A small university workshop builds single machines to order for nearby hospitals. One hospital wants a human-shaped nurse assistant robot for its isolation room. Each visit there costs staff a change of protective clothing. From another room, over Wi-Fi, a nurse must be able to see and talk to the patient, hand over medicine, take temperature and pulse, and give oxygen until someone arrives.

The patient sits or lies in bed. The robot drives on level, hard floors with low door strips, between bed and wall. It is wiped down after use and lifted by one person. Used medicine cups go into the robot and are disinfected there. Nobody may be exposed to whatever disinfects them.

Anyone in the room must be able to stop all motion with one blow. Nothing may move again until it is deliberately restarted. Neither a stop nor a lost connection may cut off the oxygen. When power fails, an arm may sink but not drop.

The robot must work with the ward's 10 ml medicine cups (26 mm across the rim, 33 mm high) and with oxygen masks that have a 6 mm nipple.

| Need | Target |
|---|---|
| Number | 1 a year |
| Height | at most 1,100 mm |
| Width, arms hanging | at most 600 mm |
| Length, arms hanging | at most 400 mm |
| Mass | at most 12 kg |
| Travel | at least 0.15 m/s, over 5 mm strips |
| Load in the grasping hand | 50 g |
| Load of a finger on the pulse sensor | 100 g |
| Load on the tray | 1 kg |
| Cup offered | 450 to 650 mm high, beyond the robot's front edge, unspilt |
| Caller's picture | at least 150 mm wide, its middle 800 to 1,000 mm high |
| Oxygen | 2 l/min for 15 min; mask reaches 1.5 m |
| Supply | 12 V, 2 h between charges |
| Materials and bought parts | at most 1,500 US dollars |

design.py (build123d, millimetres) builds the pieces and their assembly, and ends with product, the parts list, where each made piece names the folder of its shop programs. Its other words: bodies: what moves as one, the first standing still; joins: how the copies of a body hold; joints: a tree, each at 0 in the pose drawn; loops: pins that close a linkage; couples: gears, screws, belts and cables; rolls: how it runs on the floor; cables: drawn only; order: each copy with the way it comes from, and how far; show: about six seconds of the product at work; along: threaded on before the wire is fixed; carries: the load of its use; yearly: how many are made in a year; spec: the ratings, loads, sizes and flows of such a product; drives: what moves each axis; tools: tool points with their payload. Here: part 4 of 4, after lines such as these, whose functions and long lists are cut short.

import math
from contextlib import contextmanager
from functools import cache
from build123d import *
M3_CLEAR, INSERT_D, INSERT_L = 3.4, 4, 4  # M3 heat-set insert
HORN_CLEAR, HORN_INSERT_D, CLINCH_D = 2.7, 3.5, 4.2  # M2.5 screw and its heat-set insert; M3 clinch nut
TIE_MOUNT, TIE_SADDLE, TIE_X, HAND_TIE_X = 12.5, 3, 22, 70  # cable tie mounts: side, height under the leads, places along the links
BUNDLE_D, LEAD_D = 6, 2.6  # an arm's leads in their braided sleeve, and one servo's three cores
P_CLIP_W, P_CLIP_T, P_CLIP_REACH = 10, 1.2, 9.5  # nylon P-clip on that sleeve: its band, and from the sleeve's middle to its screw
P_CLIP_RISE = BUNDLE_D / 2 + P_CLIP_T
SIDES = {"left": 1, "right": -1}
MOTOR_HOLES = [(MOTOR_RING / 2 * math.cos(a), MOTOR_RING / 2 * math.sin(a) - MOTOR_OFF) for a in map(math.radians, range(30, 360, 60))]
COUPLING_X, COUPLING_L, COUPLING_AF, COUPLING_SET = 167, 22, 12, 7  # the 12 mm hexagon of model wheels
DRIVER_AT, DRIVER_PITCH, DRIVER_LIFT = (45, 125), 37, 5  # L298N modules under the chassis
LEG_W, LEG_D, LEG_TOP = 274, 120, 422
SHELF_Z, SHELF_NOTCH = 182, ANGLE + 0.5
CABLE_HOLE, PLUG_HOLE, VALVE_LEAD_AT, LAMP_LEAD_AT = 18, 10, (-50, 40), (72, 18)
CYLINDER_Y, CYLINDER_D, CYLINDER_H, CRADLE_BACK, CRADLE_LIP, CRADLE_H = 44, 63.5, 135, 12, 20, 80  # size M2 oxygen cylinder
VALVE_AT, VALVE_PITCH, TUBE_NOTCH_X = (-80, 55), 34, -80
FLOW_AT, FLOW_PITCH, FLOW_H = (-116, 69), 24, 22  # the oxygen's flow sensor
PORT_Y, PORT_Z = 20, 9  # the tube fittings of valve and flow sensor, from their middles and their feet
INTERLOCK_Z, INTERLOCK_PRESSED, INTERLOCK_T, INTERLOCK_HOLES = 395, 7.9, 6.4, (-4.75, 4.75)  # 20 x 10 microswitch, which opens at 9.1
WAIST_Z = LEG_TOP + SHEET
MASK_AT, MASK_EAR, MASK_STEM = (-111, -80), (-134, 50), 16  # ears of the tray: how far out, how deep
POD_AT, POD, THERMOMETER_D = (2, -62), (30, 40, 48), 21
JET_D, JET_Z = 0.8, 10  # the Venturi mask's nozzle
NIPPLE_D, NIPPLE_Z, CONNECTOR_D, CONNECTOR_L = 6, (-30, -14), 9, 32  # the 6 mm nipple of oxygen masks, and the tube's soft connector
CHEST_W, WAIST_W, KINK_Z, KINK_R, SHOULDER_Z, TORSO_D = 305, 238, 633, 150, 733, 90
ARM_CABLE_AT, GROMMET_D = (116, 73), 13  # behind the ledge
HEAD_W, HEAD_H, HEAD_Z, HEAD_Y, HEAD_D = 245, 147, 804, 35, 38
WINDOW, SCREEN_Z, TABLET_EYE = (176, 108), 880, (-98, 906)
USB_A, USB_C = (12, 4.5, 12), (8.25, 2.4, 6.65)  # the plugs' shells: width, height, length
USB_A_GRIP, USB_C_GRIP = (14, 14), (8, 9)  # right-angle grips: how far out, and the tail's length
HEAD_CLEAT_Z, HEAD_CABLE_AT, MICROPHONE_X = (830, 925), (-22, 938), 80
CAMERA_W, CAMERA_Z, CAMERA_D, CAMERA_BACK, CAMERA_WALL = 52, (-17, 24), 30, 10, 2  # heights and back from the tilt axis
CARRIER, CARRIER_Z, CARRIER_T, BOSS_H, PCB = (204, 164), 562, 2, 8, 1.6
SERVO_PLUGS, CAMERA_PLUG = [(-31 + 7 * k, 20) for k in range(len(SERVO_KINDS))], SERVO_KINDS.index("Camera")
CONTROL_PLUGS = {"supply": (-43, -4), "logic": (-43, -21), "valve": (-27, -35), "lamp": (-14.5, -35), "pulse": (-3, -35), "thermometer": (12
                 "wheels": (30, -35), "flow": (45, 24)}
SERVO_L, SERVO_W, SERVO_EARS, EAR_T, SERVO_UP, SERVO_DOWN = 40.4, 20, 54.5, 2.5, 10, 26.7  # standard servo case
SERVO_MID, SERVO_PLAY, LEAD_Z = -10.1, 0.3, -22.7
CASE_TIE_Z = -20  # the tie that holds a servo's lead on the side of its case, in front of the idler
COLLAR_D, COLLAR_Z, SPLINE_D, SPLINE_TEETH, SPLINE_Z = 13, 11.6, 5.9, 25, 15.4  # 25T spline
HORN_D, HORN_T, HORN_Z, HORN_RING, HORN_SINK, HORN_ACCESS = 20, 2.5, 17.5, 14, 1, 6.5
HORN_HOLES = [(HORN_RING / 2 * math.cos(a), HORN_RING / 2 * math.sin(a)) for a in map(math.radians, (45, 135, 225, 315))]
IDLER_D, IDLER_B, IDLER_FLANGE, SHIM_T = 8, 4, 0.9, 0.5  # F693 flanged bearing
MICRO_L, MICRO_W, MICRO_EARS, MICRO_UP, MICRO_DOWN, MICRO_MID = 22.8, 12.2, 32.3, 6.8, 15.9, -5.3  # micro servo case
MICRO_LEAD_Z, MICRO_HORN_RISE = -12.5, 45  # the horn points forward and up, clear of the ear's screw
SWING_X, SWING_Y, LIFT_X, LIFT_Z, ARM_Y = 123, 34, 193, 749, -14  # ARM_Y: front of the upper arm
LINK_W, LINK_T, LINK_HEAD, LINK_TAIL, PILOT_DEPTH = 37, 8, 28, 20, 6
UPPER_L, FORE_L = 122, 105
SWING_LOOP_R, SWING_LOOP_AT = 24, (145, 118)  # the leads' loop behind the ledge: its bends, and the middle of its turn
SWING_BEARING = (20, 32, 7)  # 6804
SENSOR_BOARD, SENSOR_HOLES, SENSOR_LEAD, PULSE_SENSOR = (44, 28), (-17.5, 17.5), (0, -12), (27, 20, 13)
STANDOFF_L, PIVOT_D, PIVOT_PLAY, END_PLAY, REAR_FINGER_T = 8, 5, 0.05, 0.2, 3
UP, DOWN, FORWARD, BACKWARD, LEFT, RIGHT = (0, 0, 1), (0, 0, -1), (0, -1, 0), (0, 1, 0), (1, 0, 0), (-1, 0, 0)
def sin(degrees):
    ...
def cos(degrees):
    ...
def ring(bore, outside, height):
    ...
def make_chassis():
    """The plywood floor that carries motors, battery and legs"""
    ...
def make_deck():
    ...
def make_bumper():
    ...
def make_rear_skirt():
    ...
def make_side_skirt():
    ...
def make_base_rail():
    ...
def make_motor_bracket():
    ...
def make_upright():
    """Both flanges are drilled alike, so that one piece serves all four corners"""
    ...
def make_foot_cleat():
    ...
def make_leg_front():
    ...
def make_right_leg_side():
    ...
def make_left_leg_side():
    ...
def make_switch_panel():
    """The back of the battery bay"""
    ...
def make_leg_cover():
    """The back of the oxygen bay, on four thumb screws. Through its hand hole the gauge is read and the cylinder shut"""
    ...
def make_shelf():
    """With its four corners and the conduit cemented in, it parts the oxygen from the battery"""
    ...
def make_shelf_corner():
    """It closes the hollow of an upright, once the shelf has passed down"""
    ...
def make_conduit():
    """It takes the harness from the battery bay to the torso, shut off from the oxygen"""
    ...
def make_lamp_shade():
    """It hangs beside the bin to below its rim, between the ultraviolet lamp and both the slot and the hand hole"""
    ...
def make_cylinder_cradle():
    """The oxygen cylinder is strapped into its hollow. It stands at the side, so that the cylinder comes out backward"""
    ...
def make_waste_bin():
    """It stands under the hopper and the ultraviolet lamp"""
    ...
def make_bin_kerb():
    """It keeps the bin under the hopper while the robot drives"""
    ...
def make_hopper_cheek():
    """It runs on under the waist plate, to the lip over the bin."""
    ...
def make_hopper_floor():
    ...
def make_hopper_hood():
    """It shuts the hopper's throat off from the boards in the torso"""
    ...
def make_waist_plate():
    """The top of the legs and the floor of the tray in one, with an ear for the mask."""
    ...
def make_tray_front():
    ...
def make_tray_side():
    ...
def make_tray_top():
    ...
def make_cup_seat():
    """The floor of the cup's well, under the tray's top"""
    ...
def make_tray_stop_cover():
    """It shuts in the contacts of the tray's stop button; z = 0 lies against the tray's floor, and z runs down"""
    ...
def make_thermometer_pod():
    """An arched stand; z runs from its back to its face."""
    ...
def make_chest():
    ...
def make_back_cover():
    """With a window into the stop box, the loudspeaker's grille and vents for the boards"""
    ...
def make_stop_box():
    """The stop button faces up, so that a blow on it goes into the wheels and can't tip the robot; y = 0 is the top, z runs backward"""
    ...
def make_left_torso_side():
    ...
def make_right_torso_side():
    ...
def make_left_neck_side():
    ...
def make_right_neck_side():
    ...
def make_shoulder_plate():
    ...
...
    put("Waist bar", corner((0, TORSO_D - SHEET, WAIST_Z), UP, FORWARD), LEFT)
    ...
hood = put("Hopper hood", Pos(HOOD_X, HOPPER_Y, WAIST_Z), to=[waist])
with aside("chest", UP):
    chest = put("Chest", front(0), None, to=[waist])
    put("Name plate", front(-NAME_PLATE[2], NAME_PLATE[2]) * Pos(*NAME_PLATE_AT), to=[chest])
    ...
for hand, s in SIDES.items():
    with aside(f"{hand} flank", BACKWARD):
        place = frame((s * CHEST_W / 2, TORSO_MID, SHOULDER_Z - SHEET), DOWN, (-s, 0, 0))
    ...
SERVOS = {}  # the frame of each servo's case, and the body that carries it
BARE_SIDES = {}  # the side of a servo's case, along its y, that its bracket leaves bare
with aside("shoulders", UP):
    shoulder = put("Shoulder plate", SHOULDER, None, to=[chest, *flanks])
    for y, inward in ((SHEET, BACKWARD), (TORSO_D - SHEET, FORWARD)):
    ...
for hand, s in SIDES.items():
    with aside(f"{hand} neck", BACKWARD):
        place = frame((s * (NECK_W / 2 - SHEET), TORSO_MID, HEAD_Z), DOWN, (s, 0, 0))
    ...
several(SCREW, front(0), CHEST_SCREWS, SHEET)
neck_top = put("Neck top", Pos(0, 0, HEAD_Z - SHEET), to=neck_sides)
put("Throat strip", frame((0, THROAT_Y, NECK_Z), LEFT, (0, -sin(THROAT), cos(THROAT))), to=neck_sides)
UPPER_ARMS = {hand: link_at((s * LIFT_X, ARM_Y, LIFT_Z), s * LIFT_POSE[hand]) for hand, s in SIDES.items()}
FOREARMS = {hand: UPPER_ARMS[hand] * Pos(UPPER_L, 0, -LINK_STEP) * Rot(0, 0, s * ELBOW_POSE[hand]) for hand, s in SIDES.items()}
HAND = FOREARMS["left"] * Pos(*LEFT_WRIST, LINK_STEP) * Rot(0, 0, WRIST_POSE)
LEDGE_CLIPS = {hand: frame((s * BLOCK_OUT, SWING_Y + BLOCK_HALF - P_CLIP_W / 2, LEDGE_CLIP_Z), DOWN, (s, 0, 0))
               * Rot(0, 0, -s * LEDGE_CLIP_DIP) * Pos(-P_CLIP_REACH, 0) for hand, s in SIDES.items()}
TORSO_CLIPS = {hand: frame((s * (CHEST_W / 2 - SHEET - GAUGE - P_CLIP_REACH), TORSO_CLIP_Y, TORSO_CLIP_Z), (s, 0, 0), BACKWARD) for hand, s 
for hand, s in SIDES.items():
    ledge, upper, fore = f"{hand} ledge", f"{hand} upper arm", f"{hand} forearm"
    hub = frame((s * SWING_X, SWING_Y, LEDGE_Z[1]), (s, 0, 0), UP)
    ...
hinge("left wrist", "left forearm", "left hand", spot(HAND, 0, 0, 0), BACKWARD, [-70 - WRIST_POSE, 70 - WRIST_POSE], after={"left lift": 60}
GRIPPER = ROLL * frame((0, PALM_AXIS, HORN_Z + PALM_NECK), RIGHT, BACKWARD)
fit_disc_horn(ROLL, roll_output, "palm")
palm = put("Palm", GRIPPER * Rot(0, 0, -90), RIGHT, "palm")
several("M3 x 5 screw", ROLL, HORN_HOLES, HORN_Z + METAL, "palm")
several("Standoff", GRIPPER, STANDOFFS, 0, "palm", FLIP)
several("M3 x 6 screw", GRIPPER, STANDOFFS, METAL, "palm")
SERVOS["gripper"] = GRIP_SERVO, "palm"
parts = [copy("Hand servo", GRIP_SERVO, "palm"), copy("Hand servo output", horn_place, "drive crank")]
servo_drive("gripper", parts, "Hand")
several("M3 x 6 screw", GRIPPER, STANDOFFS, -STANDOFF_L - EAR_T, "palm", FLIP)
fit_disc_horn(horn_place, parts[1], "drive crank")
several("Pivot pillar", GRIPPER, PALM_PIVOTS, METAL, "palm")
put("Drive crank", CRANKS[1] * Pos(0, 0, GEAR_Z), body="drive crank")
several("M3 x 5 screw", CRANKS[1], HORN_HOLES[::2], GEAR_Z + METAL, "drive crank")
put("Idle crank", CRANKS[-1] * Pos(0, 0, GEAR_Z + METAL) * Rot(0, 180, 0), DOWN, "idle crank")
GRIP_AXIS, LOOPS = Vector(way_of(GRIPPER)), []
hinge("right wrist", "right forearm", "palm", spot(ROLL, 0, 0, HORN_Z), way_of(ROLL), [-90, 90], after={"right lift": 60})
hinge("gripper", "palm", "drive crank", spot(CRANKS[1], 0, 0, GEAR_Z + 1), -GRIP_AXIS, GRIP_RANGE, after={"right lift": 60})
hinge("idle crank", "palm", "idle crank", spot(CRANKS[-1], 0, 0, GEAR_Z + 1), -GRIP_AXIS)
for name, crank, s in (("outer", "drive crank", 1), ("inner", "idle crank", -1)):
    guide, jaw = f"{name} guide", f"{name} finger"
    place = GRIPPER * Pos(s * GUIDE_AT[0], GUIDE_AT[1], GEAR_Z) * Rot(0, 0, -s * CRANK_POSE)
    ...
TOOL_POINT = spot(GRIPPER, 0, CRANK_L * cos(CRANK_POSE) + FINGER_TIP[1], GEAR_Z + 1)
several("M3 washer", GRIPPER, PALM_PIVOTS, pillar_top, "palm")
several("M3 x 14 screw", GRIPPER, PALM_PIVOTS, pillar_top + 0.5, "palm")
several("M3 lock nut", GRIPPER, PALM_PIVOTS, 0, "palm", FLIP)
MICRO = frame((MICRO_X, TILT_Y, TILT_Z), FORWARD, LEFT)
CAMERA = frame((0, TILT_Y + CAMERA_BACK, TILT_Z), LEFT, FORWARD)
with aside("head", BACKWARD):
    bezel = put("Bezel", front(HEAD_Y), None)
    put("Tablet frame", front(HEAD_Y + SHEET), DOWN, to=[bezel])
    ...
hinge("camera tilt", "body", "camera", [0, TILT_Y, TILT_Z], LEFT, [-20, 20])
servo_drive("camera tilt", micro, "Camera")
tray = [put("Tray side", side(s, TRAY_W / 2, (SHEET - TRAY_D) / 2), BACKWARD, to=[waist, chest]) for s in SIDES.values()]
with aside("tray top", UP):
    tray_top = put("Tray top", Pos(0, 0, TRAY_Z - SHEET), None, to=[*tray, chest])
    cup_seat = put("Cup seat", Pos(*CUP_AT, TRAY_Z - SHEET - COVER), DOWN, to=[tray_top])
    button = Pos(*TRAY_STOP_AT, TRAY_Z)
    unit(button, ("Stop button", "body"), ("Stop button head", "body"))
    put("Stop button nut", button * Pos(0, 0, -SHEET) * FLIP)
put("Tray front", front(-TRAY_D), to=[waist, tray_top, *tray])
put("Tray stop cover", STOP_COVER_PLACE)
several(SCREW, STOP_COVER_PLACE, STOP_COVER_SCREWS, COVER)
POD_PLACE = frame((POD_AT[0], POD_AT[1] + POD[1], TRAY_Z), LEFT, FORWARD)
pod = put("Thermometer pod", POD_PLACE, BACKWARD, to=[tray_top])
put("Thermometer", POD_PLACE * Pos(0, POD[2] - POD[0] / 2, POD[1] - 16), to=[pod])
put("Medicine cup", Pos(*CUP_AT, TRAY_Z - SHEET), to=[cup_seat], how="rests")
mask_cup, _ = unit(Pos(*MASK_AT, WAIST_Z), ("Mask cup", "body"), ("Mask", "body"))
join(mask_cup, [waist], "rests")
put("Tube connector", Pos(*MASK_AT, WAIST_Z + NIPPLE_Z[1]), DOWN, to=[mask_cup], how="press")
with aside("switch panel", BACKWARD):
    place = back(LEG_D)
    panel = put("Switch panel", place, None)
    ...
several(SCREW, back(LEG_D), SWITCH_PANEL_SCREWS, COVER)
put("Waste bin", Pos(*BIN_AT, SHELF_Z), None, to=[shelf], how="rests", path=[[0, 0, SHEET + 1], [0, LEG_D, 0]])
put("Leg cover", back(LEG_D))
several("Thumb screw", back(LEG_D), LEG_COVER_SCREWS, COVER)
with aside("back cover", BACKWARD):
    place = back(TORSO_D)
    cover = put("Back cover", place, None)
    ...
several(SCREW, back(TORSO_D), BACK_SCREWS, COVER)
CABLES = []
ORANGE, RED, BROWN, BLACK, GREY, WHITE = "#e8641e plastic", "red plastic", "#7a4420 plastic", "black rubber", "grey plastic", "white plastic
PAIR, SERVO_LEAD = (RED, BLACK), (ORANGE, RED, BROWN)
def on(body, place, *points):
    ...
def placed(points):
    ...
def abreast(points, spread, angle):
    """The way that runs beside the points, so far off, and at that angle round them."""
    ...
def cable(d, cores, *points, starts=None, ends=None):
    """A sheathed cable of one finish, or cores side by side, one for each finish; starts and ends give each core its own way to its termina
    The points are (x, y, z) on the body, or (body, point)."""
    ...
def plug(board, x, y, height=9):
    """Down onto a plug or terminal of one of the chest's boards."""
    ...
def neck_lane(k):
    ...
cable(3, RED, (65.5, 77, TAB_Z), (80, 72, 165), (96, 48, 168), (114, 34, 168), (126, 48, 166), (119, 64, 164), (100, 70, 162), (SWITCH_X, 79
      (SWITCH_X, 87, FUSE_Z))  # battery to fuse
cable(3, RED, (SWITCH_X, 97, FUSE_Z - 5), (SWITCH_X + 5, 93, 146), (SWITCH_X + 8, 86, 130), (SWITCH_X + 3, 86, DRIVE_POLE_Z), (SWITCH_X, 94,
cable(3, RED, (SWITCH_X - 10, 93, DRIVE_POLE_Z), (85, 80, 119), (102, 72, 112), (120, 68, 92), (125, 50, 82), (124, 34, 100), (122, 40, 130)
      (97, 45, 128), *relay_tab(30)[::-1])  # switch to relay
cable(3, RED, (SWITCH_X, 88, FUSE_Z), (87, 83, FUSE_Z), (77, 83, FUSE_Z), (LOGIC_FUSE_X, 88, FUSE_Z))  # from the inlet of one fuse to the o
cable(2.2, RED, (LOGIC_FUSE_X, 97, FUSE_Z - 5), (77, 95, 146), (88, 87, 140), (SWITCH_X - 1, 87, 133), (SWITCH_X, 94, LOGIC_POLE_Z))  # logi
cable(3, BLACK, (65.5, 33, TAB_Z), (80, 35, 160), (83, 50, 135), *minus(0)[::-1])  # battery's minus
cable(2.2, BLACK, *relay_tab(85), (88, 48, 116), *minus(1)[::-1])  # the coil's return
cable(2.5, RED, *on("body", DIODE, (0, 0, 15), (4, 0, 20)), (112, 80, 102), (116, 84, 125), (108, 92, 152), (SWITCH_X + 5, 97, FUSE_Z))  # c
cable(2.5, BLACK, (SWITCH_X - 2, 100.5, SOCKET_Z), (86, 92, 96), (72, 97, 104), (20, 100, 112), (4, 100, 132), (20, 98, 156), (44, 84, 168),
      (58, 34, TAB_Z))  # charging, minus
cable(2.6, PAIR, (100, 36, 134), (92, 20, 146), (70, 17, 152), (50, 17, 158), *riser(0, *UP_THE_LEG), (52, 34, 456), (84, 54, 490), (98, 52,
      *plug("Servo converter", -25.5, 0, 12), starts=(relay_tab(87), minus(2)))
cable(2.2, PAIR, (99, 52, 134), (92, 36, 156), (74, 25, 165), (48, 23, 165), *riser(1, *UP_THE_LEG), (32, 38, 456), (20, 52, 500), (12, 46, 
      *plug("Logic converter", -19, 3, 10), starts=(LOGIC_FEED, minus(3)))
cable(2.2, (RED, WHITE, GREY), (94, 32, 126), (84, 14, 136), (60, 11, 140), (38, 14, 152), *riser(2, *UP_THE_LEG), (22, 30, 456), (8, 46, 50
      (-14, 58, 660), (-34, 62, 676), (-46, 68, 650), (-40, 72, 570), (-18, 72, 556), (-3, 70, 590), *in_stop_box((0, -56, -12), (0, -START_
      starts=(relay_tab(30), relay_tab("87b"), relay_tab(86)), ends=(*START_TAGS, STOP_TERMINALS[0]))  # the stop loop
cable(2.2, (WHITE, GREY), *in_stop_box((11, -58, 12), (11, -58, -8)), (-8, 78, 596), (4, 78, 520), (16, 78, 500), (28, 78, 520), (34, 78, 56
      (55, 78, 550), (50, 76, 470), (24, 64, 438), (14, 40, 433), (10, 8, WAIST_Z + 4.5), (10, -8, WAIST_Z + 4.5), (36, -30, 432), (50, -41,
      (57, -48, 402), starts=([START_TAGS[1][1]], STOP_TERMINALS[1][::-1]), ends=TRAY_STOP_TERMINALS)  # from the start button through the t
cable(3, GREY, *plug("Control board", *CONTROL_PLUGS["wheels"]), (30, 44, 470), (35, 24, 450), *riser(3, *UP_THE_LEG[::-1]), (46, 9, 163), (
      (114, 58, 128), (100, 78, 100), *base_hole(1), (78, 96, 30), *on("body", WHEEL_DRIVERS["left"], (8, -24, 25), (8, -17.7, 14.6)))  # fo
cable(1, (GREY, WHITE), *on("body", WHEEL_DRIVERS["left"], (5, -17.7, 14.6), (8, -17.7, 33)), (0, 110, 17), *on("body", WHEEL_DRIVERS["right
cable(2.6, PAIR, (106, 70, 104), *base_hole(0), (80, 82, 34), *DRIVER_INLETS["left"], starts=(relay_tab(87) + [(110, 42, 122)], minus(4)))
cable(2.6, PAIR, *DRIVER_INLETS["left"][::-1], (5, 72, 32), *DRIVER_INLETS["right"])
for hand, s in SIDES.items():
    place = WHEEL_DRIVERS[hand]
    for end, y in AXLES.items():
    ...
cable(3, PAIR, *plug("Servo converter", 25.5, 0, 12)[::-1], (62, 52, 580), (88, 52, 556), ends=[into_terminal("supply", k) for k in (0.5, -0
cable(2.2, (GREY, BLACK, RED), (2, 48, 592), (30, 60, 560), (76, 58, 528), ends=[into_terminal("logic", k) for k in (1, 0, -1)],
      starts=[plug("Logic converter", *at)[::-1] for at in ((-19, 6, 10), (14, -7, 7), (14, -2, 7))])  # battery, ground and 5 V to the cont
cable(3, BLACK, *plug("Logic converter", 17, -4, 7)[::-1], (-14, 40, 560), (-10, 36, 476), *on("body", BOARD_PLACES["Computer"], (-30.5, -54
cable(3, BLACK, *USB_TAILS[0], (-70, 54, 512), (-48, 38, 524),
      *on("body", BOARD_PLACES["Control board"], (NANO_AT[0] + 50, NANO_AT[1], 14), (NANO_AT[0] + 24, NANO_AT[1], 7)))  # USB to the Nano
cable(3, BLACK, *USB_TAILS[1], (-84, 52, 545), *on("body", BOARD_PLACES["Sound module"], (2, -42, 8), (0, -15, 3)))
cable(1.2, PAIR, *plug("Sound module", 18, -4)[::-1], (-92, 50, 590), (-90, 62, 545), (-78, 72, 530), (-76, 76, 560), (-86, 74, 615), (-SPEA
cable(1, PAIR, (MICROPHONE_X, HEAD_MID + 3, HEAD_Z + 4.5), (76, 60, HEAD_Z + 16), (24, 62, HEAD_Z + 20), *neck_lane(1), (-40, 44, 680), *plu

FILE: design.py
cable(3, BLACK, *on("body", TABLET_PLUG, (USB_C_GRIP[0] / 2, 0, USB_C_GRIP[1]), (2, 0, USB_C_GRIP[1] + 7)), (96, 62, SCREEN_Z - 8), (80, 57, 845), (20, 55, 828), *neck_lane(0), (20, 36, 690),
      (-14, 40, 640), *plug("Logic converter", 17, 0, 7))
HEAD_HOLE = [(HEAD_CABLE_AT[0], y, HEAD_CABLE_AT[1]) for y in (HEAD_Y + HEAD_D + 5, HEAD_Y + HEAD_D - 9)]
cable(1.2, PAIR, *on("camera", CAMERA, (-12, -6, CAMERA_D - 9), (-12, -6, -8)), (-16, 86, 957), *[(x + 2, y, z) for x, y, z in HEAD_HOLE], (-66, 58, 922), (-70, 58, 850),
      (-16, 54, 826), *neck_lane(3), (-22, 36, 690), *plug("Logic converter", 21, -2, 7))
cable(1, SERVO_LEAD, *on("body", MICRO, (MICRO_MID + MICRO_L / 2, 0, MICRO_LEAD_Z), (8.6, -3, MICRO_LEAD_Z), (8.6, -10, -13.5), (6, -13, -20), (0, -12, -25),
                         (-5, -14, -15), (-8, -13.5, -2), (-20, -13.5, 8), (-31, -4, 11)),
      (-26, 85, 960), *[(x - 2, y, z) for x, y, z in HEAD_HOLE], (-68, 62, 924), (-73, 62, 848), (-18, 58, 824), *neck_lane(2), (34, 42, 700), (54, 44, 590),
      *plug("Control board", *SERVO_PLUGS[CAMERA_PLUG]))
cable(1.5, (BLACK, RED, GREY), (VALVE_AT[0], VALVE_AT[1], SHELF_Z + 42), (VALVE_AT[0] + 4, 60, 300), (-58, 50, 380), (*VALVE_LEAD_AT, LEG_TOP - 8), (*VALVE_LEAD_AT, WAIST_Z + 8),
      (0, 58, 456), (66, 50, 478), *plug("Control board", *CONTROL_PLUGS["valve"], 10))
cable(1, (RED, WHITE, BLACK), (*FLOW_AT, SHELF_Z + FLOW_H), (-112, 70, 230), (-82, 66, 300), (-58, 55, 380),
      *[(VALVE_LEAD_AT[0], VALVE_LEAD_AT[1] + 3, z) for z in (LEG_TOP - 8, WAIST_Z + 8)], (-30, 58, 470), (-2, 48, 530), *plug("Control board", *CONTROL_PLUGS["flow"], 10))
LAMP_TAGS = [on("body", LAMP, (-20, y, 2.5), (-26, y, 3)) for y in (-3, 3)]
INTERLOCK_TAGS = [on("body", INTERLOCK, (x, -9.3, INTERLOCK_T / 2), (x, -16, INTERLOCK_T / 2)) for x in (-8, 0.8)]  # common and normally open
cable(1.2, RED, *LAMP_TAGS[0], (60, 27, 418), (57, 44, 414), (56, 80, 400), *INTERLOCK_TAGS[1][::-1])  # lamp to interlock
cable(1.2, PAIR, (*LAMP_LEAD_AT, LEG_TOP - 2), (*LAMP_LEAD_AT, WAIST_Z + 8), (70, 36, 468), *plug("Control board", *CONTROL_PLUGS["lamp"], 10),
      starts=(INTERLOCK_TAGS[0] + [(55, 70, 412), (55, 36, 416), (64, 20, 414)], LAMP_TAGS[1] + [(74, 21, 416)]))
cable(1, (*PAIR, GREY, WHITE), *on("body", POD_PLACE, (0, POD[2] - POD[0] / 2, POD[1] - 16), (0, 30, 13), (0, 18, 10), (0, -2, 10)), (POD_AT[0], -22, WAIST_Z + 4.5),
      (POD_AT[0], 8, WAIST_Z + 4.5), (14, 34, 460), *plug("Control board", *CONTROL_PLUGS["thermometer"]))


def lead_of(joint):
    place, body = SERVOS[joint]
    return on(body, place, (SERVO_MID + SERVO_L / 2, 0, LEAD_Z), (SERVO_MID + SERVO_L / 2 + 4, 0, LEAD_Z))


def along_case(joint, *onward):
    """The lead turns back at its exit, and runs through the tie on the case's bare side. It stays in front of the idler's arm, and inside the
    circle of its web, until the case's far end, where the idler never comes. The onward points have the bare side at +y."""
    (place, body), bare = SERVOS[joint], BARE_SIDES[joint]
    beside = SERVO_W / 2 + TIE_SADDLE + LEAD_D / 2
    points = [(18, 5.5, -22), (15, 12, -21), *[(SERVO_MID + x, beside, CASE_TIE_Z) for x in (14, 0, -5)], *onward]
    return lead_of(joint) + on(body, place, *[(x, bare * y, z) for x, y, z in points])


def tied(body, place, x, z):
    """Through a tie mount at x on a face of height z, toward the shoulder."""
    return on(body, place, *[(x + u, 0, z + TIE_SADDLE + BUNDLE_D / 2) for u in (5, 0, -5)])


def clipped(body, place, way):
    """Through a P-clip, toward its +y or its -y."""
    return on(body, place, *[(0, way * k * P_CLIP_W / 2, P_CLIP_RISE) for k in (-1, 0, 1, 2)])


def arm_trunk(hand):
    """The middle of an arm's leads, in three stretches: over the elbow and over the lift, each with a bow behind the axis, and over the swing.
    There they are sleeved and clipped to the ledge and inside the torso, so that nothing slides in the grommet or pulls on a servo or a plug.
    Between ledge and grommet lies a loop of 190, which bends on 3.5 diameters or more over the whole swing"""
    s, behind, ledge = SIDES[hand], LINK_T + IDLER_DEPTH, f"{hand} ledge"
    (x, y), r = ARM_CABLE_AT, SWING_LOOP_R
    elbow = tied(f"{hand} forearm", FOREARMS[hand], TIE_X, behind) + on(f"{hand} upper arm", UPPER_ARMS[hand], (UPPER_L - 25, 0, behind + 14), (70, 0, behind + 11))
    lift = tied(f"{hand} upper arm", UPPER_ARMS[hand], TIE_X, behind) + [(ledge, (s * u, v, z)) for u, v, z in ((191, 60, 750), (177, 55, 755), (165, 47, 758), (157, 47, 759.5))]
    turn = [(SWING_LOOP_AT[0] + r * cos(a), SWING_LOOP_AT[1] + r * sin(a), SHOULDER_Z + r) for a in range(0, 181, 30)]
    descent = [(x, y + r - r * sin(a), SHOULDER_Z + r * cos(a)) for a in range(0, 91, 30)]
    loop = [(157.5, 82, 751.5), (165, 100, 753.5), *turn, *descent, (x, y, SHOULDER_Z - 11)]
    swing = clipped(ledge, LEDGE_CLIPS[hand], s) + [(s * u, v, z) for u, v, z in loop] + clipped("body", TORSO_CLIPS[hand], -s)[::-1]
    return elbow, lift, swing


TRUNKS = {hand: arm_trunk(hand) for hand in SIDES}


def arm_lead(hand, lane, start, joints, socket, cores=SERVO_LEAD):
    """From start the lead takes one of four lanes over the arm's last so many joints, and goes on to its plug."""
    s, off, stretches = SIDES[hand], 2.6 * (lane - 1.5), TRUNKS[hand]
    way = abreast(placed(sum(stretches, [])), 1.4, 90 * lane)[sum(map(len, stretches[:3 - joints])):]
    cable(1.2, cores, *start, *way, (s * 122, 68 + off, 652), (s * 92, 56 + off, 622), (s * 56, 50 + off, 604), (48 - socket[0], 44 + off, 575), *plug("Control board", *socket))


for hand, s in SIDES.items():
    first = 0 if s > 0 else 5
    cable(BUNDLE_D, "#e4e4e0 plastic", *TRUNKS[hand][-1])  # braided sleeve
    cable(1.2, SERVO_LEAD, *lead_of(f"{hand} swing"), (s * 141, SWING_Y, 673), (s * 128, SWING_Y, 660), (s * 60, 42, 600), *plug("Control board", *SERVO_PLUGS[first]))
    arm_lead(hand, 0, along_case(f"{hand} lift", (-22, 12, -21), (-34, 11, -26)), 1, SERVO_PLUGS[first + 1])
    arm_lead(hand, 1, along_case(f"{hand} elbow", (-28, 14, -24), (-44, 9, -41), (-66, 3, -53)), 2, SERVO_PLUGS[first + 2])
arm_lead("left", 2, along_case("left wrist", (-24, 14, -22), (-31, 11, -32), (-26, 5, -43), (-12, 2, -47))
         + on("left forearm", FOREARMS["left"], (64, -4, 73), (44, -1.5, 69)), 3, SERVO_PLUGS[3])
arm_lead("left", 3, on("left hand", SENSOR, (*SENSOR_LEAD, 0), (5, -11, -3), (14, -8, -3), (24, -4, -3))
         + on("left hand", HAND * PALM_PAD, (-15, 38, 10), (-11, 45, 0), (-4, 46, -9), (9, 42, -11))
         + tied("left hand", HAND, HAND_TIE_X, LINK_T) + on("left hand", HAND, (54, 0, 20), (44, 0, 40), (30, 1, 54), (12, 1, 57.5))
         + on("left forearm", FOREARMS["left"], (64, -1, 73), (44, 1.5, 69)),
         3, CONTROL_PLUGS["pulse"], (WHITE, WHITE, GREY, GREY))
arm_lead("right", 2, lead_of("right wrist") + on("right forearm", FOREARMS["right"], (67, -28, 22), (58, -19, 28), (52, -6, 52), (40, -1.5, 64)), 3, SERVO_PLUGS[8])
arm_lead("right", 3, lead_of("gripper") + on("palm", GRIPPER, (-8, 0, -42), (-2, -10, -56), (-14, -16, -44), (-25, -20, -18))
         + on("right forearm", FOREARMS["right"], (105, -34, 25), (84, -33, 20), (62, -22, 17), (52, -12, 30), (49, -2, 54), (40, 1.5, 64)), 3, SERVO_PLUGS[9])

# The oxygen goes from the regulator through flow sensor and valve, out at the back, and loops round to the mask. Of the tube's 2.1 m,
# two turns hang on the hook behind the waist; lifted off, they let the mask reach a patient in bed or in a chair.
TUBE, BARB_Z, TUBE_BEND = "#86d4d0 plastic", SHELF_Z + PORT_Z, (VALVE_AT[0] - FLOW_AT[0]) / 2
cable(6, TUBE, (-30, CYLINDER_Y, SHELF_Z + CYLINDER_H + 28), (-58, 40, 342), (-98, 50, 315), (-115, 90, 260),
      *[(FLOW_AT[0], FLOW_AT[1] + PORT_Y + TUBE_BEND * cos(a), BARB_Z + TUBE_BEND * (1 - sin(a))) for a in (0, 30, 60, 90)])
cable(6, TUBE, (FLOW_AT[0], FLOW_AT[1] - PORT_Y, BARB_Z),
      *[(FLOW_AT[0] + TUBE_BEND * (1 - cos(a)), VALVE_AT[1] - PORT_Y - TUBE_BEND * sin(a), BARB_Z) for a in range(0, 181, 30)])
COIL_R, COIL_Z = 30, (222, WAIST_Z - 26)
COIL = [(TUBE_NOTCH_X + COIL_R * cos(45 * k), LEG_D + 6 + k, COIL_Z[k % 8 < 5] + COIL_R * sin(45 * k)) for k in range(21)]
cable(6, TUBE, (VALVE_AT[0], VALVE_AT[1] + PORT_Y, BARB_Z), (TUBE_NOTCH_X, LEG_D - 8, BARB_Z), (-73, 127, BARB_Z + 2), (-54, 127, 215), *COIL,
      (-114, 148, 215), (-138, 140, 160), (-162, 112, 130), (-185, 62, 112), (-197, 10, 152),
      (-175, -20, 207), (-135, -50, 271), (-113, -74, 330), (*MASK_AT, WAIST_Z + NIPPLE_Z[1] - CONNECTOR_L), (*MASK_AT, WAIST_Z + NIPPLE_Z[1] - CONNECTOR_L + 10))
cable(2.5, "#1d4a48 plastic", (-127, -80, 512), (-131, -62, 470), (-129, -50, 428), (-130, -50, 392), (-124, -50, 379), (-118, -50, 392), (-106, -50, 432),
      (-90, -66, 452), (-96, -96, 466), (-99, -102, 498), (-90, -92, 509))  # the mask's elastic


def copies(piece, shape):
    return [place * shape for place in PLACES[piece]]


if __name__ == "__main__":
    assembly = Compound(children=[
        *copies("Chassis", make_chassis()),  # Chassis
        *copies("Deck", make_deck()),  # Deck
        *copies("Bumper", make_bumper()),  # Bumper
        *copies("Rear skirt", make_rear_skirt()),  # Rear skirt
        *copies("Side skirt", make_side_skirt()),  # Side skirt
        *copies("Left leg side", make_left_leg_side()),  # Left leg side
        *copies("Right leg side", make_right_leg_side()),  # Right leg side
        *copies("Leg front", make_leg_front()),  # Leg front
        *copies("Switch panel", make_switch_panel()),  # Switch panel
        *copies("Leg cover", make_leg_cover()),  # Leg cover
        *copies("Shelf", make_shelf()),  # Shelf
        *copies("Shelf corner", make_shelf_corner()),  # Shelf corner
        *copies("Conduit", make_conduit()),  # Conduit
        *copies("Lamp shade", make_lamp_shade()),  # Lamp shade
        *copies("Bin kerb", make_bin_kerb()),  # Bin kerb
        *copies("Hopper cheek", make_hopper_cheek()),  # Hopper cheek
        *copies("Hopper floor", make_hopper_floor()),  # Hopper floor
        *copies("Hopper hood", make_hopper_hood()),  # Hopper hood
        *copies("Waist plate", make_waist_plate()),  # Waist plate
        *copies("Tray front", make_tray_front()),  # Tray front
        *copies("Tray side", make_tray_side()),  # Tray side
        *copies("Tray top", make_tray_top()),  # Tray top
        *copies("Cup seat", make_cup_seat()),  # Cup seat
        *copies("Tray stop cover", make_tray_stop_cover()),  # Tray stop cover
        *copies("Chest", make_chest()),  # Chest
        *copies("Back cover", make_back_cover()),  # Back cover
        *copies("Stop box", make_stop_box()),  # Stop box
        *copies("Left torso side", make_left_torso_side()),  # Left torso side
        *copies("Right torso side", make_right_torso_side()),  # Right torso side
        *copies("Left neck side", make_left_neck_side()),  # Left neck side
        *copies("Right neck side", make_right_neck_side()),  # Right neck side
        *copies("Shoulder plate", make_shoulder_plate()),  # Shoulder plate
        *copies("Throat strip", make_throat_strip()),  # Throat strip
        *copies("Neck top", make_neck_top()),  # Neck top
        *copies("Name plate", make_name_plate()),  # Name plate
        *copies("Bezel", make_bezel()),  # Bezel
        *copies("Tablet frame", make_tablet_frame()),  # Tablet frame
        *copies("Head floor", make_head_floor()),  # Head floor
        *copies("Head top", make_head_top()),  # Head top
        *copies("Head side", make_head_side()),  # Head side
        *copies("Head back", make_head_back()),  # Head back
        *copies("Camera face", make_camera_face()),  # Camera face
        *copies("Camera post", make_camera_post()),  # Camera post
        *copies("Cuff plate", make_cuff_plate()),  # Cuff plate
        *copies("Left upper arm", make_left_upper_arm()),  # Left upper arm
        *copies("Right upper arm", make_right_upper_arm()),  # Right upper arm
        *copies("Left forearm", make_left_forearm()),  # Left forearm
        *copies("Right forearm", make_right_forearm()),  # Right forearm
        *copies("Hand link", make_hand_link()),  # Hand link
        *copies("Left ledge", make_left_ledge()),  # Left ledge
        *copies("Right ledge", make_right_ledge()),  # Right ledge
        *copies("Ledge block", make_ledge_block()),  # Ledge block
        *copies("Cylinder cradle", make_cylinder_cradle()),  # Cylinder cradle
        *copies("Waste bin", make_waste_bin()),  # Waste bin
        *copies("Thermometer pod", make_thermometer_pod()),  # Thermometer pod
        *copies("Board carrier", make_board_carrier()),  # Board carrier
        *copies("Servo block", make_servo_block()),  # Servo block
        *copies("Camera box", make_camera_box()),  # Camera box
        *copies("Sensor block", make_sensor_block()),  # Sensor block
        *copies("Swing housing", make_swing_housing()),  # Swing housing
        *copies("Base rail", make_base_rail()),  # Base rail
        *copies("Upright", make_upright()),  # Upright
        *copies("Foot cleat", make_foot_cleat()),  # Foot cleat
        *copies("Crossbar", make_crossbar()),  # Crossbar
        *copies("Waist bar", make_waist_bar()),  # Waist bar
        *copies("Corner cleat", make_corner_cleat()),  # Corner cleat
        *copies("Small cleat", make_small_cleat()),  # Small cleat
        *copies("Motor bracket", make_motor_bracket()),  # Motor bracket
        *copies("Servo bracket", make_servo_bracket()),  # Servo bracket
        *copies("Idler bracket", make_idler_bracket()),  # Idler bracket
        *copies("Double idler", make_double_idler()),  # Double idler
        *copies("Palm", make_palm()),  # Palm
        *copies("Drive crank", make_drive_crank()),  # Drive crank
        *copies("Idle crank", make_idle_crank()),  # Idle crank
        *copies("Guide link", make_guide_link()),  # Guide link
        *copies("Front finger", make_front_finger()),  # Front finger
        *copies("Rear finger", make_rear_finger()),  # Rear finger
        *copies("Swing spindle", make_swing_spindle()),  # Swing spindle
        *copies("Finger bush", make_finger_bush()),  # Finger bush
        *copies("Pivot pillar", make_pivot_pillar()),  # Pivot pillar
        *copies("Control board", make_control_board()),  # Control board
        *copies("Sensor board", make_sensor_board()),  # Sensor board
        *copies("Tapping screw", make_pan_screw(2.9, 9.5)),  # Tapping screw
        *copies("Long tapping screw", make_pan_screw(2.9, 13)),  # Long tapping screw
        *copies("Fine tapping screw", make_pan_screw(2.2, 6.5)),  # Fine tapping screw
        *copies("Long fine tapping screw", make_pan_screw(2.2, 9.5)),  # Long fine tapping screw
        *copies("Wheel screw", make_pan_screw(4, 8, tapping=False)),  # Wheel screw
        *copies("M2 x 14 screw", make_pan_screw(2, 14, tapping=False)),  # M2 x 14 screw
        *copies("M2 nut", make_hexagon_sleeve(4, 2, 1.6)),  # M2 nut
        *copies("Horn screw", make_horn_screw()),  # Horn screw
        *copies("Thumb screw", make_thumb_screw()),  # Thumb screw
        *copies("Dowel", make_dowel()),  # Dowel
        *copies("M3 x 5 screw", make_m3_screw(5)),  # M3 x 5 screw
        *copies("M3 x 6 screw", make_m3_screw(6)),  # M3 x 6 screw
        *copies("M3 x 8 screw", make_m3_screw(8)),  # M3 x 8 screw
        *copies("M3 x 10 screw", make_m3_screw(10)),  # M3 x 10 screw
        *copies("M3 x 14 screw", make_m3_screw(14)),  # M3 x 14 screw
        *copies("M3 lock nut", make_lock_nut()),  # M3 lock nut
        *copies("M3 x 35 screw", make_m3_screw(35, cap=True)),  # M3 x 35 screw
        *copies("M3 nut", make_hexagon_sleeve(5.5, 3, 2.4)),  # M3 nut
        *copies("M3 washer", ring(3.2, 7, 0.5)),  # M3 washer
        *copies("Standoff", make_hexagon_sleeve(5.5, 3, STANDOFF_L)),  # Standoff
        *copies("Panel nut", make_hexagon_sleeve(15, 12, 3)),  # Panel nut
        *copies("Board spacer", ring(3.2, 6, DRIVER_LIFT)),  # Board spacer
        *copies("Idler shim", ring(3.1, 6, SHIM_T)),  # Idler shim
        *copies("Idler bearing inner ring", ring(3, 5, IDLER_B)),  # Idler bearing inner ring
        *copies("Idler bearing outer ring", make_idler_outer_ring()),  # Idler bearing outer ring
        *copies("Swing bearing inner ring", ring(SWING_BEARING[0], 23.8, SWING_BEARING[2])),  # Swing bearing inner ring
        *copies("Swing bearing outer ring", make_swing_outer_ring()),  # Swing bearing outer ring
        *copies("Lift servo", make_servo_case()),  # Lift servo
        *copies("Arm servo", make_servo_case()),  # Arm servo
        *copies("Hand servo", make_servo_case()),  # Hand servo
        *copies("Lift servo output", make_servo_output()),  # Lift servo output
        *copies("Arm servo output", make_servo_output()),  # Arm servo output
        *copies("Hand servo output", make_servo_output()),  # Hand servo output
        *copies("Link horn", make_disc_horn(HORN_CLEAR)),  # Link horn
        *copies("Metal horn", make_disc_horn(3)),  # Metal horn
        *copies("Camera servo", make_micro_case()),  # Camera servo
        *copies("Camera servo output", make_micro_output()),  # Camera servo output
        *copies("Gear motor shaft", make_motor_shaft()),  # Gear motor shaft
        *copies("Minus terminal", make_lever_terminal()),  # Minus terminal
        *copies("Grommet", make_grommet()),  # Grommet
        *copies("Stop relay", make_relay()),  # Stop relay
        *copies("Stop button", make_stop_body()),  # Stop button
        *copies("Stop button head", make_stop_head()),  # Stop button head
        *copies("Stop button nut", ring(22, 29, 6)),  # Stop button nut
        *copies("Start button", make_start_body()),  # Start button
        *copies("Start button head", make_start_head()),  # Start button head
        *copies("Start button nut", make_hexagon_sleeve(14, 12, 3)),  # Start button nut
        *copies("Lamp interlock", make_interlock_case()),  # Lamp interlock
        *copies("Lamp interlock lever", make_interlock_lever()),  # Lamp interlock lever
        *copies("Set screw", make_set_screw(4, 4)),  # Set screw
        *copies("Clinch nut", make_clinch_nut()),  # Clinch nut
        *copies("Pivot screw", make_set_screw(3, 16)),  # Pivot screw
        *copies("Screw cap", make_screw_cap()),  # Screw cap
        *copies("Insert", make_insert(3, INSERT_D)),  # Insert
        *copies("Horn insert", make_insert(2.5, HORN_INSERT_D)),  # Horn insert
        *copies("Cable tie mount", make_tie_mount(BUNDLE_D)),  # Cable tie mount
        *copies("Lead tie mount", make_tie_mount(LEAD_D)),  # Lead tie mount
        *copies("P-clip", make_p_clip()),  # P-clip
        *copies("Gear motor", make_gear_motor()),  # Gear motor
        *copies("Wheel coupling", make_wheel_coupling()),  # Wheel coupling
        *copies("Wheel rim", make_wheel_rim()),  # Wheel rim
        *copies("Tyre", make_tyre()),  # Tyre
        *copies("Wheel driver", make_wheel_driver()),  # Wheel driver
        *copies("Computer", make_computer()),  # Computer
        *copies("Angled USB plug", make_angled_plug(USB_A, *USB_A_GRIP)),  # Angled USB plug
        *copies("Servo converter", make_servo_converter()),  # Servo converter
        *copies("Logic converter", make_logic_converter()),  # Logic converter
        *copies("Sound module", make_sound_module()),  # Sound module
        *copies("Battery", make_battery()),  # Battery
        *copies("Battery strap", make_battery_strap()),  # Battery strap

        *copies("Main switch", make_main_switch()),  # Main switch
        *copies("Fuse holder", make_fuse_holder()),  # Fuse holder
        *copies("Logic fuse holder", make_fuse_holder()),  # Logic fuse holder
        *copies("Charging socket", make_charging_socket()),  # Charging socket
        *copies("Charging diode", make_charging_diode()),  # Charging diode
        *copies("Loudspeaker", make_loudspeaker()),  # Loudspeaker
        *copies("Microphone", make_microphone()),  # Microphone
        *copies("Tablet", make_tablet()),  # Tablet
        *copies("Tablet plug", make_angled_plug(USB_C, *USB_C_GRIP)),  # Tablet plug
        *copies("Tablet pad", make_tablet_pad()),  # Tablet pad
        *copies("Camera module", make_camera_module()),  # Camera module
        *copies("Oxygen cylinder", make_oxygen_cylinder()),  # Oxygen cylinder
        *copies("Oxygen regulator", make_oxygen_regulator()),  # Oxygen regulator
        *copies("Cylinder strap", make_cylinder_strap()),  # Cylinder strap
        *copies("Oxygen valve", make_oxygen_valve()),  # Oxygen valve
        *copies("Flow sensor", make_flow_sensor()),  # Flow sensor
        *copies("Ultraviolet lamp", make_ultraviolet_lamp()),  # Ultraviolet lamp
        *copies("Mask cup", make_mask_cup()),  # Mask cup
        *copies("Mask", make_mask()),  # Mask
        *copies("Tube connector", make_tube_connector()),  # Tube connector
        *copies("Medicine cup", make_medicine_cup()),  # Medicine cup
        *copies("Thermometer", make_thermometer()),  # Thermometer
        *copies("Pulse sensor", make_pulse_sensor()),  # Pulse sensor
    ])


def made(material, finish, *names):
    return {name: {"folder": name.lower().replace(" ", "_"), "material": material, "finish": finish} for name in names}


def bought(name, material, finish, grams, *threads, **more):
    return {"bought": name, "material": material, "finish": finish, "grams": grams, **({"threads": list(threads)} if threads else {}), **more}


def thread(d, pitch, start, end, male=False):
    return {"male": male, "d": d, "pitch": pitch, "from": list(start), "to": list(end)}


def servo_pieces(kind, name, grams):
    screw = thread(3, 0.5, (0, 0, SPLINE_Z), (0, 0, SPLINE_Z - 5.5))
    return {f"{kind} servo": bought(name, "pa6, glass-filled", "black plastic", grams - 1.2), f"{kind} servo output": bought(name, "brass", "brass", 1.2, screw)}


GEAR_MOTOR, MODEL_WHEEL = "gear motor 37 mm, 12 V, 76 rpm, 0.5 N m", "model wheel 68 x 26, 12 mm hexagon"
MICRO_SERVO, STOP = "metal-geared micro servo with horn, 0.18 N m stalled, 6 V", "latching mushroom stop button, 22 mm hole, 1 NC 10 A"
IDLER, OXYGEN, MASK = "flanged ball bearing F693 3 x 8 x 4", "oxygen cylinder M2, 40 l, with 2 l/min regulator", "Venturi oxygen mask, 24 % at 2 l/min, 6 mm nipple"
START, INTERLOCK_SWITCH = "stainless push button, 12 mm hole, momentary, 1 NO 2 A", "lever microswitch 20 x 10, changeover 5 A, solder tags"

product = {
    "name": "Sebok nurse robot",
    "yearly": 1,
    "pieces": {
        **made("plywood", "plywood", "Chassis"),
        **made("ABS", WHITE, "Deck", "Bumper", "Rear skirt", "Side skirt", "Left leg side", "Right leg side", "Leg front", "Switch panel", "Leg cover",
               "Shelf", "Bin kerb", "Hopper cheek", "Hopper floor", "Waist plate", "Tray front", "Tray side", "Tray top", "Chest", "Back cover",
               "Shelf corner", "Lamp shade", "Hopper hood", "Cup seat", "Tray stop cover", "Left torso side", "Right torso side",
               "Left neck side", "Right neck side", "Shoulder plate", "Throat strip", "Neck top", "Name plate", "Bezel", "Tablet frame", "Head floor",
               "Head top", "Head side", "Head back", "Camera face", "Camera post", "Cuff plate", "Left upper arm", "Right upper arm", "Left forearm", "Right forearm",
               "Hand link", "Left ledge", "Right ledge", "Ledge block", "Thermometer pod", "Servo block", "Camera box", "Sensor block"),
        **made("ABS", "grey plastic", "Cylinder cradle", "Waste bin", "Board carrier", "Conduit"),
        **made("ABS", "yellow plastic", "Stop box"),
        **made("PA12", "black plastic", "Swing housing"),
        **made("aluminium 6063-T6", "aluminium", "Base rail", "Upright", "Foot cleat", "Crossbar", "Waist bar", "Corner cleat", "Small cleat"),
        **made("aluminium 5052-H32", "aluminium", "Motor bracket", "Servo bracket", "Idler bracket", "Double idler", "Palm", "Drive crank", "Idle crank",
               "Guide link", "Front finger", "Rear finger"),
        **made("aluminium 6061-T6", "aluminium", "Swing spindle"),
        **made("brass C360", "brass", "Finger bush", "Pivot pillar"),
        **made("FR4", "green plastic", "Control board"),
        **made("FR4", "#b8622e plastic", "Sensor board"),
        SCREW: {"bought": "TAPPING 2.9x9.5"},
        LONG: {"bought": "TAPPING 2.9x13"},
        FINE: {"bought": "TAPPING 2.2x6.5"},
        "Long fine tapping screw": {"bought": "TAPPING 2.2x9.5"},
        **{f"M3 x {length} screw": {"bought": f"ISO7380 M3x{length}"} for length in (5, 6, 8, 10, 14)},
        "M3 x 35 screw": {"bought": "ISO4762 M3x35"},
        "M2 x 14 screw": {"bought": "ISO7045 M2x14"},
        "M2 nut": {"bought": "ISO4032 M2"},
        "Horn screw": {"bought": "ISO7380 M2.5x6"},
        "Horn insert": {"bought": "INSERT M2.5x4"},
        "Dowel": {"bought": "ISO2338 3x10"},
        "Thumb screw": bought("knurled thumb screw M3 x 8, with collar, head 12 x 7.5", "stainless steel 303", "stainless steel", 3.6, thread(3, 0.5, (0, 0, 0), (0, 0, -8), True)),
        "Wheel screw": {"bought": "ISO7045 M4x8"},
        "Set screw": {"bought": "ISO4026 M4x4"},
        "M3 nut": {"bought": "ISO4032 M3"},
        "M3 lock nut": {"bought": "ISO10511 M3"},
        "M3 washer": {"bought": "ISO7089 M3"},
        "Clinch nut": {"bought": "CLINCH M3"},
        "Insert": {"bought": "INSERT M3x4"},
        "Cable tie mount": bought("self-adhesive cable tie mount 12.5 mm with its tie", "pa66", WHITE, 0.4),
        "Lead tie mount": bought("self-adhesive cable tie mount 12.5 mm with a short tie", "pa66", WHITE, 0.4),
        "P-clip": bought("nylon P-clip 6 mm, 10 wide, M3", "pa66", WHITE, 0.5),
        "Pivot screw": {"bought": "ISO4026 M3x16"},
        "Swing bearing inner ring": {"bought": "BEARING 6804"},
        "Swing bearing outer ring": {"bought": "BEARING 6804"},
        "Idler bearing inner ring": bought(IDLER, "steel", "steel", 0.3),
        "Idler bearing outer ring": bought(IDLER, "steel", "steel", 0.6),
        "Idler shim": bought("shim ring 3 x 6 x 0.5", "steel", "steel", 0.1),
        "Standoff": bought("brass standoff M3 x 8, tapped through", "brass", "brass", 1.4, thread(3, 0.5, (0, 0, 0), (0, 0, STANDOFF_L))),
        "Board spacer": bought("round spacer M3 x 5, plain, outside 6", "aluminium", "aluminium", 0.3),
        "Screw cap": bought("ribbed flush screw cap 6.5 mm", "pp", WHITE, 0.1),
        **servo_pieces("Lift", "digital servo, standard case, 35 kg cm class (2.6 N m and 3.2 A stalled at 6 V), 270 deg", 65),
        **servo_pieces("Arm", "digital servo, standard case, 20 kg cm class (1.76 N m and 2.3 A stalled at 6 V), 270 deg", 60),
        **servo_pieces("Hand", "metal-geared servo, standard case, 11 kg cm class (1 N m and 2 A stalled at 6 V), 270 deg", 55),
        "Link horn": bought("servo disc horn 25T spline, 20 mm, aluminium, four plain holes", "aluminium", "aluminium", 2.4),
        "Metal horn": bought("servo disc horn 25T spline, 20 mm, aluminium", "aluminium", "aluminium", 2.4,
                             *[thread(3, 0.5, (x, y, HORN_Z), (x, y, HORN_Z - HORN_T)) for x, y in HORN_HOLES]),
        "Camera servo": bought(MICRO_SERVO, "pa6, glass-filled", "#20307a plastic", 12),
        "Camera servo output": bought(MICRO_SERVO, "abs", "black plastic", 1),
        "Gear motor": bought(GEAR_MOTOR, "steel", "zinc steel", 158, *[thread(3, 0.5, (x, y, 0), (x, y, -4)) for x, y in MOTOR_HOLES]),
        "Gear motor shaft": bought(GEAR_MOTOR, "steel", "steel", 7),
        "Wheel coupling": bought("hexagon wheel coupling 12 mm, bore 6", "brass", "brass", 16, thread(4, 0.7, (0, 0, COUPLING_L), (0, 0, 14.5)),
                                 thread(4, 0.7, (0, 5.9, COUPLING_SET), (0, 3, COUPLING_SET))),
        "Wheel rim": bought(MODEL_WHEEL, "abs", "#2a35a8 plastic", 14),
        "Tyre": bought(MODEL_WHEEL, "rubber", "black rubber", 22),
        "Wheel driver": bought("dual H-bridge motor driver module L298N, 12 V, 2 A a channel", "fr4", "red plastic", 26),
        "Computer": bought("single-board computer 85 x 56 with Wi-Fi and Bluetooth, 5 V 4 W", "fr4", "green plastic", 46),
        "Servo converter": bought("step-down converter module 12 V to 6 V 15 A, with current limit", "fr4", "blue plastic", 65),
        "Logic converter": bought("step-down converter module 12 V to 5 V 3 A", "fr4", "blue plastic", 14),
        "Sound module": bought("USB sound module with 1 W amplifier and microphone input, 5 V", "fr4", "blue plastic", 10),
        "Battery": bought("sealed lead-acid battery 12 V 7 Ah", "abs", "black plastic", 2050),
        "Battery strap": bought("hook-and-loop band 20 mm", "fabric", "black plastic", 8),
        "Cylinder strap": bought("hook-and-loop band 10 mm", "fabric", "#2f6b4f plastic", 3),
        "Stop relay": bought("automotive relay 12 V, two separate make contacts of 25 A, with mounting ear and coil diode", "pa6", "black plastic", 32),
        "Minus terminal": bought("lever terminal, five ways, 32 A", "pc", "grey plastic", 4),
        "Grommet": bought("snap-in cable grommet, bore 10, for a 13 hole in 4 sheet", "pa66", WHITE, 0.7),
        "Main switch": bought("snap-in rocker switch, two poles, 16 A, for a 28.5 x 22 cut-out", "pa66", "black plastic", 12.5),
        **{name: bought(f"panel fuse holder M12 with {amps} A fuse", "pa66", "black plastic", 8, thread(12, 1, (0, 0, 0), (0, 0, -12), True))
           for name, amps in (("Fuse holder", 15), ("Logic fuse holder", 3))},
        "Charging socket": bought("barrel charging socket 5.5 x 2.5, M12 neck, 5 A", "pa6, glass-filled", "black plastic", 2.6, thread(12, 1, (0, 0, 0), (0, 0, -14), True)),
        "Panel nut": bought("panel nut M12 x 1", "brass", "nickel", 2, thread(12, 1, (0, 0, 0), (0, 0, 3))),
        "Stop button": bought(STOP, "pa6", "grey plastic", 31, thread(22, 1.5, (0, 0, -13), (0, 0, -0.5), True)),
        "Stop button head": bought(STOP, "pa6", "red plastic", 14),
        "Stop button nut": bought("fixing ring M22 x 1.5", "pa6", "grey plastic", 4, thread(22, 1.5, (0, 0, 0), (0, 0, 6))),
        "Start button": bought(START, "stainless steel 304", "stainless steel", 5, thread(12, 0.75, (0, 0, 0), (0, 0, -12), True)),
        "Start button head": bought(START, "stainless steel 304", "stainless steel", 0.8),
        "Start button nut": bought("panel nut M12 x 0.75", "brass", "nickel", 1.1, thread(12, 0.75, (0, 0, 0), (0, 0, 3))),
        "Lamp interlock": bought(INTERLOCK_SWITCH, "pbt", "black plastic", 1.6),
        "Lamp interlock lever": bought(INTERLOCK_SWITCH, "stainless steel 301", "stainless steel", 0.15),
        "Charging diode": bought("Schottky diode 5 A 40 V, DO-201, in heat-shrink sleeve", "copper", "black plastic", 1.1),
        "Angled USB plug": bought("right-angle USB-A plug, moulded on its cable", "pvc", "black plastic", 5),
        "Tablet plug": bought("right-angle USB-C plug, 8 mm high, moulded on its cable", "pvc", "black plastic", 2),
        "Tube connector": bought("soft connector of 2.1 m oxygen tubing, for a 6 mm nipple", "TPE", "#4fb0a8 plastic", 1.4),
        "Loudspeaker": bought("round loudspeaker 50 mm, 8 ohm 1 W", "steel", "black plastic", 28),
        "Microphone": bought("electret microphone 9.7 mm", "aluminium", "black plastic", 0.7),
        "Tablet": bought("tablet with 8 inch display and front camera, 5 V 3 W", "abs", "#2b2b33 plastic", 320),
        "Tablet pad": bought("foam pad 120 x 60 x 30, self-adhesive, squeezed to 22", "foam", "grey foam", 6),
        "Camera module": bought("Wi-Fi camera module with lamp and fisheye lens, 130 deg from top to bottom, 5 V 1 W", "fr4", "black plastic", 10),
        "Oxygen cylinder": bought(OXYGEN, "aluminium", "#3f8f68 paint", 390),
        "Oxygen regulator": bought(OXYGEN, "brass", "chrome", 190),
        "Oxygen valve": bought("latching solenoid valve 2/2 for oxygen, two coils 5 V 2 W, hand override, 7 bar, 6 x 4 tube fittings with cap nuts", "brass", "black plastic", 45),
        "Flow sensor": bought("oxygen flow sensor 0 to 5 l/min, 5 V 0.1 W, analogue output, 7 bar, 6 x 4 tube fittings with cap nuts", "pc", "grey plastic", 15),
        "Ultraviolet lamp": bought("UV-C LED lamp module 5 V 1 W", "aluminium", "aluminium", 12),
        "Mask cup": bought(MASK, "pvc", "#55b4e6 plastic", 14),
        "Mask": bought(MASK, "pvc", "#9fdde0 clear plastic", 18),
        "Medicine cup": bought("medicine cup 10 ml", "pp", "#b4c4e6 clear plastic", 2, prop=True),
        "Thermometer": bought("infrared thermometer sensor 21 mm, 5 V", "abs", "#2a38c0 plastic", 6),
        "Pulse sensor": bought("pulse oximeter sensor, red and infrared, I2C, 5 V", "abs", "#1689dd plastic", 5),
    },
    "bodies": BODIES,
    "joins": JOINS,
    "joints": JOINTS,
    "loops": LOOPS,
    "couples": [{"follows": "idle crank", "drive": "gripper", "ratio": -1, "between": ["Idle crank-1", "Drive crank-1"]}],
    "drives": DRIVES,
    "tools": [{"on": "Front finger-1", "at": TOOL_POINT, "payload_kg": 0.05},
              {"on": "Pulse sensor-1", "at": spot(SENSOR, 0, 0, PCB + PULSE_SENSOR[2]), "payload_kg": 0.1}],  # a finger laid on it
    "rolls": {"along": list(FORWARD), "wheels": WHEELS},
    "carries": [{"on": [tray_top], "newtons": 10}],
    "cables": CABLES,
    "order": ORDER,
    "show": [
        {"move": {"roll": 250, "camera tilt": -15, "right lift": 56, "left lift": 45, "right elbow": -10}, "seconds": 1.5},
        {"move": {"right swing": 95.4, "right wrist": -46, "gripper": 14, "left elbow": -55, "camera tilt": 20}, "seconds": 1.6},
        {"move": {"right elbow": 52.5}, "seconds": 1.1},
        {"move": {"right lift": 46.9, "right elbow": 41.8, "gripper": 20}, "seconds": 0.3},
        {"move": {"right lift": 34.2, "right elbow": 24.7}, "seconds": 0.4},
        {"move": {"gripper": 14}, "seconds": 0.3},
        {"move": {"right lift": 46.9, "right elbow": 41.8}, "seconds": 0.4},
        {"move": {"right lift": 73, "right elbow": 48, "left swing": 70, "left wrist": -45}, "seconds": 1.2},  # the cup leans 16 degrees; 10 ml spill from 26
        {"move": {"gripper": 55}, "seconds": 0.7},
    ],
    "spec": {"size": [None, None, 1000], "grams": 9700, "volts": 12,
             "flows": [{"of": "oxygen", "bar": 0.1, "in": [*MASK_AT, WAIST_Z + NIPPLE_Z[0] + 2], "out": [*MASK_AT, WAIST_Z + JET_Z - 1], "bore": JET_D}]},  # from the tube to the mask's jet
}
